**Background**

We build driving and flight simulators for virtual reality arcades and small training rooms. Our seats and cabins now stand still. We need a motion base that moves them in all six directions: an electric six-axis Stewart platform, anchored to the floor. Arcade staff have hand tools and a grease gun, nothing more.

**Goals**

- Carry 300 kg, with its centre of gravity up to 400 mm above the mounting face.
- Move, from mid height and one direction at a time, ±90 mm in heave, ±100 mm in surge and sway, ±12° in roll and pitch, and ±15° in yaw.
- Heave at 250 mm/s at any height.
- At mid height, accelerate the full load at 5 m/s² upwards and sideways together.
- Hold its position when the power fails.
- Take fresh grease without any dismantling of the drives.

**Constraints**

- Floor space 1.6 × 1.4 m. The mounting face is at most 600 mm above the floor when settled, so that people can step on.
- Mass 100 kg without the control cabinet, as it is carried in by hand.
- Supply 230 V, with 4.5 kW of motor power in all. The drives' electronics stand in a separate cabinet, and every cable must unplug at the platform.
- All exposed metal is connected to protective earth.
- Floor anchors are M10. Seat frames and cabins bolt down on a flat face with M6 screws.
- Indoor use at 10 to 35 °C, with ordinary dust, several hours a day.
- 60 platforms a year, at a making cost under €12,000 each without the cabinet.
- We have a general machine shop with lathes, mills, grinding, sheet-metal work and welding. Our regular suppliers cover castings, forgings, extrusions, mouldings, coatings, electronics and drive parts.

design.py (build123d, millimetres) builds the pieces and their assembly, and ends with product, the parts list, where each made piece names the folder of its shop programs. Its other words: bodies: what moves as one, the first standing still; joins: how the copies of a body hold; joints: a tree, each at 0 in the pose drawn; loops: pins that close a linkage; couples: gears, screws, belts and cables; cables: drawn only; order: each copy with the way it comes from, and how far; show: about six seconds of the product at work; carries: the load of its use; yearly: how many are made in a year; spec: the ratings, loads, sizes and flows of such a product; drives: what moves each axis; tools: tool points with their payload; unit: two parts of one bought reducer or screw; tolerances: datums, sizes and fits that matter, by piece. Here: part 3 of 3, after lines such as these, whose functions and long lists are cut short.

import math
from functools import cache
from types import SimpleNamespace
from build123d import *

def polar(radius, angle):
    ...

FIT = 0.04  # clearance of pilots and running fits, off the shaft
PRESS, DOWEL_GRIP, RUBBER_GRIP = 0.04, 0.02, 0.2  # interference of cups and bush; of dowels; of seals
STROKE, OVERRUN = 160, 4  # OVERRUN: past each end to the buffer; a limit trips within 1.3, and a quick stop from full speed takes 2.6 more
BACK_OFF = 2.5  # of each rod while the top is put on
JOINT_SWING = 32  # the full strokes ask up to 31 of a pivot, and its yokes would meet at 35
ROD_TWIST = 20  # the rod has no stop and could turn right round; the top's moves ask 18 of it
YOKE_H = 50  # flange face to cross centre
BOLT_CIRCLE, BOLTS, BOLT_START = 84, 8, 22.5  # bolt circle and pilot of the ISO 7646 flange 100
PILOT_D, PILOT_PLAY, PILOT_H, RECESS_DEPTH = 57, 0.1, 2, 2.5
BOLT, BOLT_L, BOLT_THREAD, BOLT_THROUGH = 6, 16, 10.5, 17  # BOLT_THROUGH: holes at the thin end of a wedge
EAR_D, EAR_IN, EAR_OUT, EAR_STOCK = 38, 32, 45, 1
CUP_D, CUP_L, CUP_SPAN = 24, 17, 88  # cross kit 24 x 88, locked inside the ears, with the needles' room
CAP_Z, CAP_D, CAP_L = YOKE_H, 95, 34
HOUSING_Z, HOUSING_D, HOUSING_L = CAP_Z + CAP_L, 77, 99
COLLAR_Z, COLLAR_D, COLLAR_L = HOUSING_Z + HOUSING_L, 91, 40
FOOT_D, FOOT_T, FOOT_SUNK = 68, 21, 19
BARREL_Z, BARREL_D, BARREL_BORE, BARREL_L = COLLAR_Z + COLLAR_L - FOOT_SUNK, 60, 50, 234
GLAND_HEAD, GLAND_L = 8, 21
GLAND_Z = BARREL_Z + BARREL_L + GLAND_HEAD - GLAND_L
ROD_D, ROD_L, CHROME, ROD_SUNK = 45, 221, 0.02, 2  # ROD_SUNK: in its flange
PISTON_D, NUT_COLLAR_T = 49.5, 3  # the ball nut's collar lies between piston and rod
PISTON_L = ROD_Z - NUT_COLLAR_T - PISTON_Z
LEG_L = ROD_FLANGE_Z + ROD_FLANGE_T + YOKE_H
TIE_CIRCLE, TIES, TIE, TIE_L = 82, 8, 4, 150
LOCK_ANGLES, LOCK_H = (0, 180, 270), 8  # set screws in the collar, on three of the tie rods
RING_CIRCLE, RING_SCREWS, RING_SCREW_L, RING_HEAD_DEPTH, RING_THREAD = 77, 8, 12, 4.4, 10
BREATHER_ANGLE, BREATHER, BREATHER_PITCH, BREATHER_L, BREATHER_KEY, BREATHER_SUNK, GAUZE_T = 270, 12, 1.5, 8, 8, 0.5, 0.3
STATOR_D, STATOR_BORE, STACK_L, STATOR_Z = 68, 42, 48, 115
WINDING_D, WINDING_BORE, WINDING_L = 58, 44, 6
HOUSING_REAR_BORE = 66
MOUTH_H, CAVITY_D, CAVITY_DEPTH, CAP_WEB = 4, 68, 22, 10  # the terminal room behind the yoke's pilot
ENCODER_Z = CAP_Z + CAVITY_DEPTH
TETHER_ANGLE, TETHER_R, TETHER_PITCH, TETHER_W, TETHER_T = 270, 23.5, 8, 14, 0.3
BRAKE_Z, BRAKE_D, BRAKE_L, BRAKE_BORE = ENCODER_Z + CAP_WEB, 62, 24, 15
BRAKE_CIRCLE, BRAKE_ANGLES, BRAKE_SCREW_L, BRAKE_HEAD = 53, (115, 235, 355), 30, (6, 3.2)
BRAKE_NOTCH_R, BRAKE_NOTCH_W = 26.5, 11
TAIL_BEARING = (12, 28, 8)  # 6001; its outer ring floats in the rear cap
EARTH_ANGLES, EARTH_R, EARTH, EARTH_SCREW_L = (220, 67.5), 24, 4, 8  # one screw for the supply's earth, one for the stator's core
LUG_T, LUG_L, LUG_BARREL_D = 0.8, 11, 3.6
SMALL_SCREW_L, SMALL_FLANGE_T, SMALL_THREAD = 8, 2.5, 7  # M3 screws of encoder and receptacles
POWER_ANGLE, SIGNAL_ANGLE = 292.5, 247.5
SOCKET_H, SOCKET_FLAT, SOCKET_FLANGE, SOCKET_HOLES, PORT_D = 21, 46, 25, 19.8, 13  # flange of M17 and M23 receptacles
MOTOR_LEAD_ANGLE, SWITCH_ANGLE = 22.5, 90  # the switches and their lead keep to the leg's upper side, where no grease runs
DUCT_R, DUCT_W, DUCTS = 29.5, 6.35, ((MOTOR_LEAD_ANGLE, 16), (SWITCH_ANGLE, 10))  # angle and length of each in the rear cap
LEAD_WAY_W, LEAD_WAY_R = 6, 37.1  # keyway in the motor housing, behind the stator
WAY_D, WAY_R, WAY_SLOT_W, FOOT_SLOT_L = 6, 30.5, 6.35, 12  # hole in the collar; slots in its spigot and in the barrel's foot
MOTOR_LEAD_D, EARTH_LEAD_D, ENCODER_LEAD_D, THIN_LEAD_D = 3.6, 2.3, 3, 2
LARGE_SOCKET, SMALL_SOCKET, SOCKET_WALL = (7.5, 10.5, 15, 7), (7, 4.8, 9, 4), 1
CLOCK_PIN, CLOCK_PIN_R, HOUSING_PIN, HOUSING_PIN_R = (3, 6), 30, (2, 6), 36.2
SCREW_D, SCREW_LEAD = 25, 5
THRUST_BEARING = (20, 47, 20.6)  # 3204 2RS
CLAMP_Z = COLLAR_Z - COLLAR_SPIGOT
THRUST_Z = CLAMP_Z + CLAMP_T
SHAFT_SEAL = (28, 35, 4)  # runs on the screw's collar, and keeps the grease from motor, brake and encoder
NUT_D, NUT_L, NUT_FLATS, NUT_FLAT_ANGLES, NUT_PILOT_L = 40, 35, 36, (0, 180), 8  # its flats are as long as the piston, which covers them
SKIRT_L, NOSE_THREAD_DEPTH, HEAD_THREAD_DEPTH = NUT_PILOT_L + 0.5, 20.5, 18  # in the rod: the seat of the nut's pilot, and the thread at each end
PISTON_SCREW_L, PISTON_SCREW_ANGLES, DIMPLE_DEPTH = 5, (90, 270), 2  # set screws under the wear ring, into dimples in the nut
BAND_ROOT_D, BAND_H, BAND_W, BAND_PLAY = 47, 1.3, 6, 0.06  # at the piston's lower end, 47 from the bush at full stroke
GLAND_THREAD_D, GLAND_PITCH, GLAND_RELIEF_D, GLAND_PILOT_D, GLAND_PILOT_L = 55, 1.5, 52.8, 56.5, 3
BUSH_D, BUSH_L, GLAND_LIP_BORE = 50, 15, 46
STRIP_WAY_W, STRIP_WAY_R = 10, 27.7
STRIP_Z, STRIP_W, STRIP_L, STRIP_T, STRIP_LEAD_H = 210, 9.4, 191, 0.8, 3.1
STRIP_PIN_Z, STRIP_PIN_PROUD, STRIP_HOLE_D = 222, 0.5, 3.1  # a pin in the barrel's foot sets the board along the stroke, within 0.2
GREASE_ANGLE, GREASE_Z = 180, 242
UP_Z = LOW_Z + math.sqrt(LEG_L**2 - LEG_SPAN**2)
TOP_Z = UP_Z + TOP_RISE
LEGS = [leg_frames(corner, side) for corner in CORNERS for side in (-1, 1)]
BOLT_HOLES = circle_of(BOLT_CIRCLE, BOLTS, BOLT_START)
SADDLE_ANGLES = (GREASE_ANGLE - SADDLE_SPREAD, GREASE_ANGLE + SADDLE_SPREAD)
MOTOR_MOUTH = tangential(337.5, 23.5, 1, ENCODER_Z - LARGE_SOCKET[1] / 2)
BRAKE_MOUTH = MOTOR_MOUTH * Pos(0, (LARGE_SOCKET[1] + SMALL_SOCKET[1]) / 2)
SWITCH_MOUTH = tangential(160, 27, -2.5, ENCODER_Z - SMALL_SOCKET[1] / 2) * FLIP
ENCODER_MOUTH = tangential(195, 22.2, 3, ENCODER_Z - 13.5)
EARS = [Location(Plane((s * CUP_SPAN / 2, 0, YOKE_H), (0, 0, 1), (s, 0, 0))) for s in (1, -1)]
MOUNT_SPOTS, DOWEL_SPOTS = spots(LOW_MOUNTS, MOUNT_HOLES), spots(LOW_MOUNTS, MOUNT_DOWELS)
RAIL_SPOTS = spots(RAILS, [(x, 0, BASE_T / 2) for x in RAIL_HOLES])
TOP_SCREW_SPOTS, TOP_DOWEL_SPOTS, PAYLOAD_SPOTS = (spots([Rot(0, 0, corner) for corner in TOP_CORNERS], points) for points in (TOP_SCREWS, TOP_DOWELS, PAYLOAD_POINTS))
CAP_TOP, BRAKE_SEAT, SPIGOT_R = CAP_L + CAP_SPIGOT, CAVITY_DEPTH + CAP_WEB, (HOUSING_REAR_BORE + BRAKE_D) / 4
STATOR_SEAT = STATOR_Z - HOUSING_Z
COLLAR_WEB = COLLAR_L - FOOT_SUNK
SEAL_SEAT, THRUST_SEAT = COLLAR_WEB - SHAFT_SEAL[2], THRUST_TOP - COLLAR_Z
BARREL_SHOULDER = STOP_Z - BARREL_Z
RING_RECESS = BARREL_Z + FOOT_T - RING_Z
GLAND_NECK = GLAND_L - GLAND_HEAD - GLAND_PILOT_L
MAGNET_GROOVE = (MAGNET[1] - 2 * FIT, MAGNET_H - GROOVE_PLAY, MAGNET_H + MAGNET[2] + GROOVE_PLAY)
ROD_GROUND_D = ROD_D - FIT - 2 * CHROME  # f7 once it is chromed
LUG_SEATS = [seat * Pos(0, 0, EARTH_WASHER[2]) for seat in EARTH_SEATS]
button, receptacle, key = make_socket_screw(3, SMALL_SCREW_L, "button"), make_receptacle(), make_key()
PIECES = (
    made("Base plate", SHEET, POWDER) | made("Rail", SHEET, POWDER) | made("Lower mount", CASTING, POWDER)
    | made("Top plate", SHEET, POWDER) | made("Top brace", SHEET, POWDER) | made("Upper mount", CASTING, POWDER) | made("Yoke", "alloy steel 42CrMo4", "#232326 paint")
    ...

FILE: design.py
# copies of each piece on one leg, or on one yoke in YOKE, by the body that carries them
CYLINDER = {"Rear cap": 1, "Motor housing": 1, "Bearing collar": 1, "Housing pin": 2, "Tie rod": TIES, "Tie set screw": len(LOCK_ANGLES), "Barrel": 1, "Barrel flange": 1,
            "Barrel screw": RING_SCREWS, "Barrel dowel": 1, "Front cap": 1, "Rod bush": 1, "Rod wiper": 1, "Lower buffer": 1, "Upper buffer": 1, "Stop ring": 2,
            "Shaft seal": 1, "Lead seal": 1, "Limit switch board": 1, "Board pin": 1, "Grease saddle": 1, "Saddle screw": 2, "Grease plug": 1, "Breather": 1,
            "Motor stator": 1, "Brake": 1, "Brake screw": len(BRAKE_ANGLES), "Encoder": 1, "Encoder tether": 1, "Encoder screw": 2, "Encoder plug": 1,
            "Motor socket": 1, "Motor plug": 1, "Brake socket": 1, "Brake plug": 1, "Switch socket": 1, "Switch plug": 1, "Earth lug": 2, "Earth washer": 2, "Earth screw": 2,
            "Power receptacle": 1, "Signal receptacle": 1, "Receptacle screw": 8, "Tail bearing outer ring": 1, "Thrust bearing outer ring": 1, "Clamp ring": 1}
SPINDLE = {"Ball screw": 1, "Motor rotor": 1, "Rotor shaft": 1, "Key": 2, "Brake disc": 1, "Encoder hub": 1, "Hub screw": 1, "Tail bearing inner ring": 1,
           "Thrust bearing inner ring": 1, "Bearing lock nut": 1, "Tip guide": 1, "Tip clip": 1}
RAM = {"Ball nut": 1, "Piston": 1, "Piston set screw": 2, "Wear ring": 1, "Magnet ring": 1, "Rod": 1, "Rod set screw": 1, "Rod flange": 1, "Flange screw": 1}
YOKE = {"Yoke": 1, "Needle cup": 2, "Snap ring": 2, "Flange bolt": BOLTS}
COUNTS = CYLINDER | SPINDLE | RAM | YOKE | {"Cross": 2}
BASE_YOKE, MOTOR_YOKE, ROD_YOKE, TOP_YOKE = range(4)


def copies(name, count, first=0):
    return [f"{name}-{first + k + 1}" for k in range(count)]


def of(n, *names):
    """The copies of these pieces on leg n, or on yoke n; both count from 0."""
    return [copy for name in names for copy in copies(name, COUNTS[name], n * COUNTS[name])]


def yoke_of(n, which, *names):
    return of(4 * n + which, *(names or YOKE))


def way(place, x, y, z):
    return (place * Pos(x, y, z)).position - place.position


def hinge(name, on, moves, at, axis, now=None):
    """A joint whose yokes stand `now` degrees out of line as drawn."""
    swing = {} if now is None else {"range": [round(-JOINT_SWING - now), round(JOINT_SWING - now)]}
    return {"name": name, "type": "hinge", "on": on, "moves": moves, "at": at, "axis": axis} | swing

def leg_joints(n):
    """Two crossed pivots, the stroke with the rod's free twist, and the upper pivots; the first leg carries the top."""
    leg, k = LEGS[n], n + 1
    square = leg.across.cross(leg.uphill)
    lean, tilt = -leg.normal.get_signed_angle(square, -leg.uphill), -square.get_signed_angle(leg.axis, -leg.across)
    joints = [hinge(f"lower lean {k}", "base", f"lower cross {k}", leg.low, leg.uphill, lean),
              hinge(f"lower tilt {k}", f"lower cross {k}", f"cylinder {k}", leg.low, leg.across, tilt),
              {"name": f"leg {k}", "type": "turn-slide", "on": f"cylinder {k}", "moves": f"rod {k}", "at": leg.low + leg.axis * GLAND_Z, "axis": leg.axis,
               "range": {"slide": [0, STROKE], "turn": [-ROD_TWIST, ROD_TWIST]}},
              hinge(f"motor {k}", f"cylinder {k}", f"screw {k}", leg.low + leg.axis * THRUST_Z, leg.axis),
              hinge(f"upper tilt {k}", f"rod {k}", f"upper cross {k}", leg.high, leg.across, -tilt)]
    return joints + [hinge(f"upper lean {k}", f"upper cross {k}", "top", leg.high, leg.uphill, -lean)] * (n == 0)


def leg_joins(n):
    """The sockets are bedded in silicone."""
    pairs = [("Motor stator", "Motor housing", "glue"), ("Motor rotor", "Rotor shaft", "glue"), ("Rod bush", "Front cap", "press"), ("Shaft seal", "Bearing collar", "press"),
             ("Lead seal", "Bearing collar", "press"), ("Lower buffer", "Bearing collar", "glue"), ("Limit switch board", "Barrel", "glue"), ("Magnet ring", "Piston", "glue"),
             ("Barrel dowel", "Bearing collar", "press"), ("Board pin", "Barrel", "press"), ("Tail bearing inner ring", "Ball screw", "press"),
             ("Motor socket", "Rear cap", "glue"), ("Brake socket", "Motor socket", "glue"), ("Switch socket", "Rear cap", "glue")]
    pins = [[pin, seat, "press"] for pin, seat in zip(of(n, "Housing pin"), of(n, "Rear cap", "Bearing collar"))]
    cups = [[cup, *yoke_of(n, which, "Yoke"), "press"] for which in range(4) for cup in yoke_of(n, which, "Needle cup")]
    return [[*of(n, a, b), how] for a, b, how in pairs] + pins + cups


def put(names, direction=None, travel=0):
    return {"put": names} | ({"from": direction, "travel": travel} if travel else {})


def group(name, steps, direction, travel):
    return [{"group": name, "steps": steps}, put([f"@{name}"], direction, travel)]


def bolt_steps(n, which):
    """Each bolt goes in sideways under the ears, then down."""
    yoke = LEGS[n].yokes[which]
    sideways = [[(0, math.copysign(20, y), 0), (0, math.copysign(25, y), 15)] if abs(x) > abs(y) else [(x / 2, y, 0)] for x, y in BOLT_HOLES]
    return [{"put": [bolt], "path": [way(yoke, *move) for move in [(0, 0, BOLT_L + 0.1), *moves]]} for bolt, moves in zip(yoke_of(n, which, "Flange bolt"), sideways)]


SWING_PIVOT, SWING_ANGLE, SWING_PATH = (26, -50), 21, [(-26, 14), (-60, 60)]


def swung_in(names, yoke, sense):
    """A cross enters a yoke tilted, one trunnion first; with sense -1 it is the yoke that moves."""
    turn = {"at": (yoke * Pos(SWING_PIVOT[0], 0, YOKE_H + SWING_PIVOT[1])).position, "axis": way(yoke, 0, 1, 0), "angle": sense * SWING_ANGLE}
    frame = yoke if sense > 0 else yoke * Rot(0, -SWING_ANGLE, 0)
    return {"put": names, "turn": turn, "path": [way(frame, sense * x, 0, sense * z) for x, z in SWING_PATH]}


def joint_steps(n, cross, inner, outer, outward):
    """The leg's yoke is bolted on, the cross and the second yoke are swung in, the cups are pressed in from outside and the rings pushed on sideways."""
    yokes = LEGS[n].yokes
    steps = [put(yoke_of(n, inner, "Yoke"), outward, 30), *bolt_steps(n, inner), swung_in([cross], yokes[inner], 1), swung_in(yoke_of(n, outer, "Yoke"), yokes[outer], -1)]
    for which in (inner, outer):
        for name, direction, travel in (("Needle cup", (0, 0, 1), 30), ("Snap ring", (0, -1, 0), 65)):
            steps += [put([copy], way(yokes[which] * ear, *direction), travel) for copy, ear in zip(yoke_of(n, which, name), EARS)]
    return steps


def leg_steps(n):
    leg, k = LEGS[n], n + 1
    up, down = leg.axis, -leg.axis

    def out(angle):
        return way(leg.place, *polar(1, angle), 0)

    def each(name, angles):
        return [put([copy], out(angle), 25) for copy, angle in zip(of(n, name), angles)]

    def receptacle(name, angle, screws):
        lift = out(angle) * (SMALL_SCREW_L + 0.2)
        return [*each(name, [angle]), {"put": screws[:2], "path": [lift, up * 50]}, {"put": screws[2:], "path": [lift, down * 25]}]

    def fit(names, direction=None, travel=0):
        return put(of(n, *names.split(", ")), direction, travel)

    def tucked(names, mouth):
        return {"put": of(n, *names.split(", ")), "path": [way(leg.place * mouth, -6, 0, 0), down * 30]}

    keys, socket_screws, pins, stop_rings = (of(n, name) for name in ("Key", "Receptacle screw", "Housing pin", "Stop ring"))
    ram = [fit("Ball screw, Ball nut"), fit("Tip guide", up, 15), fit("Tip clip", up, 15), fit("Rod", up, ROD_L), fit("Rod set screw", down, 20),
           *group(f"piston {k}", [fit("Piston"), fit("Magnet ring", up, 20)], down, 180), *each("Piston set screw", PISTON_SCREW_ANGLES), fit("Wear ring", down, 180)]
    barrel = [fit("Barrel"), *each("Board pin", [SWITCH_ANGLE]), {"put": of(n, "Limit switch board"), "path": [out(SWITCH_ANGLE) * -5, up * 235]}]
    return [
        fit("Bearing collar"), fit("Thrust bearing inner ring, Thrust bearing outer ring", down, 35), fit("Clamp ring", down, 15), put(pins[1:], down, 20),
        fit("Barrel dowel", up, 30), fit("Shaft seal", up, 30), fit("Lower buffer", up, 25), *each("Breather", [BREATHER_ANGLE]), *group(f"ram {k}", ram, up, 170),
        put(keys[:1], out(0), 15), *group(f"rotor {k}", [fit("Rotor shaft"), fit("Motor rotor", down, 60)], down, 125), fit("Bearing lock nut", down, 60), put(keys[1:], out(0), 15),
        *group(f"barrel {k}", barrel, up, 260), fit("Lead seal", down, 25), fit("Barrel flange", up, 240), fit("Barrel screw", up, 20),
        put(stop_rings[:1], up, 65), fit("Upper buffer", up, 60), put(stop_rings[1:], up, 40),
        *group(f"front cap {k}", [fit("Front cap"), fit("Rod bush", down, 25), fit("Rod wiper", up, 10)], up, 45),
        fit("Rod flange", up, 25), fit("Flange screw", up, 30),
        *each("Grease saddle", [GREASE_ANGLE]), *each("Saddle screw", SADDLE_ANGLES), *each("Grease plug", [GREASE_ANGLE]),
        *group(f"motor {k}", [fit("Motor housing"), fit("Motor stator", up, 80)], down, 130),
        *group(f"rear cap {k}", [fit("Rear cap"), put(pins[:1], up, 15), fit("Brake, Brake disc", up, 30), fit("Brake screw", up, 40)], down, 60),
        fit("Tie rod", down, TIE_L + 10), *each("Tie set screw", LOCK_ANGLES), fit("Tail bearing inner ring, Tail bearing outer ring", down, 40),
        *receptacle("Power receptacle", POWER_ANGLE, socket_screws[:4]), *receptacle("Signal receptacle", SIGNAL_ANGLE, socket_screws[4:]),
        fit("Earth washer", down, 30), fit("Earth lug", down, 30), fit("Earth screw", down, 35),
        tucked("Motor socket, Motor plug", MOTOR_MOUTH), tucked("Brake socket, Brake plug", BRAKE_MOUTH), tucked("Switch socket, Switch plug", SWITCH_MOUTH),
        fit("Encoder, Encoder hub, Encoder tether, Encoder plug", down, 30), fit("Hub screw", down, 25), fit("Encoder screw", down, 35),
        *joint_steps(n, of(n, "Cross")[0], MOTOR_YOKE, BASE_YOKE, down), *joint_steps(n, of(n, "Cross")[1], ROD_YOKE, TOP_YOKE, up),
    ]


def order():
    """Each plug is fed through the next piece as that goes on, and the brake is released meanwhile, so that its hub can find the key.
    Each rod is turned until its grease inlet shows in the plug's hole, and its yoke is bolted on in line with the motor's.
    The legs lean on a stand, their rods backed off, until the top hangs over them; then each pilot is run up into its seat."""
    up, down = (0, 0, 1), (0, 0, -1)
    steps = group("base", [put(["Base plate-1"]), put(copies("Mount dowel", len(DOWEL_SPOTS)), up, 20), put(copies("Lower mount", 3), up, 20), put(copies("Rail", 3), up, 80),
                           put(copies("Mount screw", len(MOUNT_SPOTS)), down, 30), put(copies("Rail screw", len(RAIL_SPOTS)), down, 30)], up, 50)
    for n, leg in enumerate(LEGS):
        steps += group(f"leg {n + 1}", leg_steps(n), leg.normal, 20) + bolt_steps(n, BASE_YOKE)
    top, lowered = group("top", [put(["Top plate-1"]), put(copies("Top brace", 3), down, 30), put(copies("Top dowel", len(TOP_DOWEL_SPOTS)), down, 20),
                                 put(copies("Upper mount", 3), down, 30), put(copies("Top screw", len(TOP_SCREW_SPOTS)), up, 25)], up, 70)
    backed_off = {copy: leg.axis * -BACK_OFF for n, leg in enumerate(LEGS) for copy in of(n, *RAM) + yoke_of(n, ROD_YOKE) + of(n, "Cross")[1:] + yoke_of(n, TOP_YOKE, "Yoke", "Needle cup", "Snap ring")}
    return steps + [top, lowered | {"aside": backed_off}] + [step for n in range(len(LEGS)) for step in bolt_steps(n, TOP_YOKE)]


def leg_cables(n):
    """Each lead runs through points with their headings, given out, across and along the leg at an angle round it."""
    down, outward, onward = (0, 0, -1), (1, 0, 0), (0, 1, 0)
    winding, web, port = STATOR_Z - WINDING_L, ENCODER_Z, CAP_Z + SOCKET_H

    def on(place, point, heading):
        frame = LEGS[n].place * place
        return [f"cylinder {n + 1}", (frame * Pos(point)).position, way(frame, *heading).normalized()]

    def at(angle, *point_and_heading):
        return on(Rot(0, 0, angle), *point_and_heading)

    def plug(mouth, size, sense=-1):
        return on(mouth, (0, 0, size[3]), (0, 0, sense))

    def socket(mouth, size):
        return on(mouth, (0, 0, -size[2]), down)

    def lug(seat, sense):
        return on(seat, (0, LUG_L, LUG_BARREL_D / 2), (0, sense, 0))

    def receptacle(angle, across, rise):
        return [at(angle, (out, across, port + rise), outward) for out in (SOCKET_FLAT - 5, SOCKET_FLAT)]

    def duct(across, bend):
        return [at(MOTOR_LEAD_ANGLE, (DUCT_R, across, z), down) for z in (BRAKE_Z + 3, bend)]

    def from_stator(across):
        return at(MOTOR_LEAD_ANGLE, (WINDING_D / 2 - 1, across, winding), (0.15, 0, -1))

    behind_stator = LEAD_WAY_R - 1.5
    switch_way = [(WAY_R, BARREL_Z), (WAY_R, COLLAR_Z - 1), (behind_stator, CLAMP_Z - 2), (behind_stator, winding), (DUCT_R, BRAKE_Z + 10), (DUCT_R, web + 4.5)]
    leads = [
        (MOTOR_LEAD_D, "orange", [from_stator(-2.5), *duct(-2.5, web + 6), plug(MOTOR_MOUTH, LARGE_SOCKET)]),
        (MOTOR_LEAD_D, "orange", [socket(MOTOR_MOUTH, LARGE_SOCKET), *receptacle(POWER_ANGLE, 1.5, -0.5)]),
        (THIN_LEAD_D, "black", [at(MOTOR_LEAD_ANGLE, (BRAKE_NOTCH_R, 1, BRAKE_Z + 14), (0.5, 0, -1)), *duct(1, web - 2), plug(BRAKE_MOUTH, SMALL_SOCKET)]),
        (THIN_LEAD_D, "black", [socket(BRAKE_MOUTH, SMALL_SOCKET), at(POWER_ANGLE, (26.5, 6.5, port - 11.3), (1, -1, 0.4)), at(POWER_ANGLE, (34, 1, port - 4.8), (1, -0.4, 0.5)), *receptacle(POWER_ANGLE, 0, -4)]),
        (EARTH_LEAD_D, "green", [lug(LUG_SEATS[0], 1), at(TETHER_ANGLE, (27.5, 0, web - 4), onward), *receptacle(POWER_ANGLE, -3.2, -1)]),
        (EARTH_LEAD_D, "green", [from_stator(3.5), *duct(3.5, web + 5.5), lug(LUG_SEATS[1], -1)]),
        (ENCODER_LEAD_D, "grey", [plug(ENCODER_MOUTH, SMALL_SOCKET, 1), at(SIGNAL_ANGLE, (33, -1, port - 4.5), (1, 0.55, 0.5)), *receptacle(SIGNAL_ANGLE, 1.3, -2.5)]),
        (THIN_LEAD_D, "grey", [at(SWITCH_ANGLE, (STRIP_WAY_R + THIN_LEAD_D / 2, 0, STRIP_Z + STRIP_LEAD_H), down), *[at(SWITCH_ANGLE, (out, 0, z), down) for out, z in switch_way],
                               at(SWITCH_ANGLE, (29, 7, web - 2.5), (-0.15, 1, 0)), plug(SWITCH_MOUTH, SMALL_SOCKET)]),
        (THIN_LEAD_D, "grey", [socket(SWITCH_MOUTH, SMALL_SOCKET), at(EARTH_ANGLES[0], (30.5, 0, web - 2.5), onward), at(SIGNAL_ANGLE, (33, -4, port - 0.5), (1, 0.8, 0.1)), *receptacle(SIGNAL_ANGLE, -1.5, 0.5)]),
    ]
    return [{"d": d, "finish": f"{colour} rubber", "through": points} for d, colour, points in leads]


def pose(surge=0, sway=0, heave=0, roll=0, pitch=0, yaw=0, seconds=0.7):
    """The six strokes for a pose of the top, measured from its working height."""
    move = Pos(surge, sway, UP_Z + WORKING_LIFT + heave) * Rot(roll, pitch, yaw) * Pos(0, 0, -UP_Z)
    strokes = [((move * Pos(leg.high)).position - leg.low).length - LEG_L for leg in LEGS]
    return {"move": {f"leg {n + 1}.slide": round(stroke, 1) + 0 for n, stroke in enumerate(strokes)}, "seconds": seconds}


def fitted(diameter, z, size, **more):
    """The tolerance of a turned seat."""
    return {"at": [-diameter / 2, 0, z], "size": size, **more}


def placed_face(diameter, z, within=0.05):
    """The tolerance of a turned face, from the face that its piece seats on."""
    return {"at": [-diameter / 2, 0, z], "place": within}


WORKING_LIFT, PAYLOAD = 100, 300
MOTOR_RATED, MOTOR_PEAK, MOTOR_RPM, SCREW_EFFICIENCY = 2.4, 7.2, 3000, 0.9
NEWTONS_PER_NM = 2000 * math.pi / SCREW_LEAD * SCREW_EFFICIENCY
SIX = range(len(LEGS))

product = {
    "name": "Six-axis Stewart motion platform",
    "yearly": 60,
    "pieces": PIECES,
    "bodies": {"base": [copy for n in SIX for copy in yoke_of(n, BASE_YOKE)],
               "top": ["Top plate-1", *copies("Top brace", 3), *copies("Upper mount", 3), *copies("Top dowel", len(TOP_DOWEL_SPOTS)), *copies("Top screw", len(TOP_SCREW_SPOTS)),
                       *[copy for n in SIX for copy in yoke_of(n, TOP_YOKE)]]}
    | {f"{body} {n + 1}": names for n in SIX for body, names in {
        "lower cross": of(n, "Cross")[:1], "cylinder": of(n, *CYLINDER) + yoke_of(n, MOTOR_YOKE), "screw": of(n, *SPINDLE),
        "rod": of(n, *RAM) + yoke_of(n, ROD_YOKE), "upper cross": of(n, "Cross")[1:]}.items()},
    # Each brace is TIG welded along both edges, with 2.5 fillets; the top is then pressed flat, drilled and coated.
    # Screws and threaded rings, but for the earth screws and grease plugs, are set with thread lock; flange bolts take 6 N m, for the sake of the aluminium threads.
    "joins": [[brace, "Top plate-1", "weld"] for brace in copies("Top brace", 3)] + [[dowel, "Top plate-1", "press"] for dowel in copies("Top dowel", len(TOP_DOWEL_SPOTS))]
    + [[dowel, "Base plate-1", "press"] for dowel in copies("Mount dowel", len(DOWEL_SPOTS))] + [join for n in SIX for join in leg_joins(n)],
    "joints": [joint for n in SIX for joint in leg_joints(n)],
    # legs 2 to 6 close their loops in the two cups of their top yokes
    "loops": [{"between": [f"upper cross {n + 1}", "top"], "at": LEGS[n].high + LEGS[n].uphill * side * EAR_IN, "axis": LEGS[n].uphill} for n in SIX[1:] for side in (1, -1)],
    # the rod's twist turns the nut too, which is worth 0.25 of stroke at most and is left to the controller
    "couples": [{"follows": f"motor {n + 1}", "drive": f"leg {n + 1}.slide", "ratio": -360 / SCREW_LEAD, "between": of(n, "Ball screw", "Ball nut"), "unit": True} for n in SIX],
    "drives": [{"joint": f"leg {n + 1}.slide", "by": of(n, "Motor stator", "Motor rotor"), "rated": round(MOTOR_RATED * NEWTONS_PER_NM, -2),
                "peak": round(MOTOR_PEAK * NEWTONS_PER_NM, -2), "speed": MOTOR_RPM / 60 * SCREW_LEAD, "brake": True} for n in SIX],
    # In use the base is anchored and the platform fenced: its joints, and the gap under each rod flange, can pinch.
    "tools": [{"on": "Top plate-1", "at": [0, 0, TOP_Z], "payload_kg": PAYLOAD}],
    # The drives stand in a cabinet of their own, whose power and feedback cables plug into the two receptacles of each leg.
    # Rails, all from the cabinet (230 V, 4.5 kW) and each fused there, for each leg:
    #   220 V three-phase, 4.2 A rated and 13 A peak: servo drive - power receptacle - motor plug - orange lead - stator and its thermal switch
    #   24 V, 0.5 A: the drive's brake output - power receptacle - brake plug - black lead - brake
    #   protective earth, 1.5 mm2: power receptacle - first lug - rear cap - second lug - stator core; housing, collar and barrel through their clamped bare end faces
    #   5 V, 0.2 A: the drive's feedback input - signal receptacle - thick grey lead - encoder plug - encoder
    #   12 V, 30 mA: the drive's two limit inputs - signal receptacle - switch plug - thin grey lead - limit switch board; normally closed, so a break stops the leg
    # Base and top each take an earth lead of their own from the cabinet, by a single-pole plug that unlocks only with a tool.
    # A flexible earth lead, 4 mm2 and 200 long, joins each rod's flange to its upper mount. These eight leads are not drawn.
    # Each lead in a leg is drawn as one round bundle
    # The cabinet's two-channel stop circuit, with its button and the switch on the fence's gate, ramps the legs down, drops the brakes and takes the torque off.
    "cables": [cable for n in SIX for cable in leg_cables(n)],
    "order": order(),
    "show": [pose(heave=98, seconds=1), pose(roll=14), pose(roll=-14), pose(pitch=14), pose(pitch=-14), pose(yaw=16), pose(yaw=-16),
             pose(surge=100), pose(sway=100), pose(heave=-WORKING_LIFT)],
    "carries": [{"on": ["Top plate-1"], "newtons": round(PAYLOAD * 9.81, -1)}],
    "tolerances": {
        "Yoke": {"general": "ISO 2768-mK", "datums": [[BOLT_CIRCLE / 2, 0, 0], [(PILOT_D - PILOT_PLAY) / 2, 0, -1]],
                 "features": [{"at": [(PILOT_D - PILOT_PLAY) / 2, 0, -1], "size": "h8"}, *[{"at": [s * (EAR_IN + 5), 0, YOKE_H], "d": CUP_D, "size": "H7", "ra": 0.8} for s in (1, -1)],
                              *[{"at": [s * EAR_IN, 0, YOKE_H + (CUP_D + EAR_D) / 4], "place": 0.03} for s in (1, -1)]]},
        "Bearing collar": {"general": "ISO 2768-mK", "datums": [[HOUSING_D / 2 - 1, 0, 0], [(STATOR_D - FIT) / 2, 0, -2]],
                           "features": [fitted(STATOR_D - FIT, -2, "h7"), fitted(THRUST_BEARING[1], THRUST_SEAT / 2, "H7", position=0.03, ra=0.8),
                                        fitted(FOOT_D, COLLAR_L - 2, "H7", position=0.04), fitted(SHAFT_SEAL[1], SEAL_SEAT + 2, "H8"),
                                        placed_face(BARREL_D - 6, COLLAR_WEB), placed_face(COLLAR_D - 4, COLLAR_L)]},
        "Rear cap": {"general": "ISO 2768-mK", "datums": [[-HOUSING_D / 2 + 1, 0, CAP_L], [-(HOUSING_REAR_BORE - FIT) / 2, 0, CAP_L + 1]],
                     "features": [fitted(HOUSING_REAR_BORE - FIT, CAP_L + 1, "h7"), fitted(TAIL_BEARING[1], CAVITY_DEPTH + CAP_WEB / 2, "H7", position=0.03, ra=0.8),
                                  fitted(BRAKE_D, BRAKE_SEAT + 2, "H8"), fitted(PILOT_D, MOUTH_H / 2, "H8")]},
        "Motor housing": {"general": "ISO 2768-mK", "datums": [[HOUSING_D / 2 - 2, 0, HOUSING_L], [STATOR_D / 2, 0, HOUSING_L / 2]],
                          "features": [fitted(STATOR_D, HOUSING_L / 2, "H7"), fitted(HOUSING_REAR_BORE, STATOR_SEAT / 2, "H7", position=0.03)]},
        "Barrel": {"general": "ISO 2768-mK", "datums": [[BARREL_D / 2, 0, 0], [(FOOT_D - FIT) / 2, 0, 4]],
                   "features": [*[fitted(FOOT_D - FIT, z, "h7") for z in (4, FOOT_T - 4)], fitted(BARREL_BORE, BARREL_L / 2, "H7", position=0.04, ra=0.4),
                                fitted(GLAND_PILOT_D, BARREL_L - 2, "H7", position=0.04), placed_face(FOOT_D - 4, FOOT_T), placed_face(BARREL_BORE + 2, BARREL_SHOULDER, 0.1),
                                {"at": [*polar(BARREL_D / 2, SWITCH_ANGLE), STRIP_PIN_Z - BARREL_Z], "d": CLOCK_PIN[0] - DOWEL_GRIP, "size": "H7", "position": 0.1}]},
        "Barrel flange": {"general": "ISO 2768-mK", "datums": [[FOOT_D / 2 - 2, 0, RING_RECESS]], "features": [placed_face(COLLAR_D - 4, 0)]},
        "Piston": {"general": "ISO 2768-mK", "datums": [[(PISTON_D + NUT_D) / 4, 0, PISTON_L], [NUT_D / 2, 0, PISTON_L / 2]],
                   "features": [fitted(NUT_D, PISTON_L / 2, "H7"), placed_face(BAND_ROOT_D, MAGNET_GROOVE[2]), placed_face((PISTON_D + NUT_D) / 2, 0)]},
        "Rod": {"general": "ISO 2768-mK", "datums": [[ROD_GROUND_D / 2, 0, ROD_L / 2]],
                "features": [fitted(ROD_GROUND_D, ROD_L / 2, "js6", ra=0.2), fitted(NUT_D, SKIRT_L - 1, "H7", position=0.03)]},
        "Front cap": {"general": "ISO 2768-mK", "datums": [[BARREL_D / 2 - 1, 0, GLAND_L - GLAND_HEAD], [(GLAND_PILOT_D - FIT) / 2, 0, GLAND_NECK + 2]],
                      "features": [fitted(GLAND_PILOT_D - FIT, GLAND_NECK + 2, "h7"), fitted(BUSH_D, BUSH_L / 2, "H7", position=0.03)]},
    },
    "spec": {"grams": 100_000, "volts": 230, "watts": 4500},
}
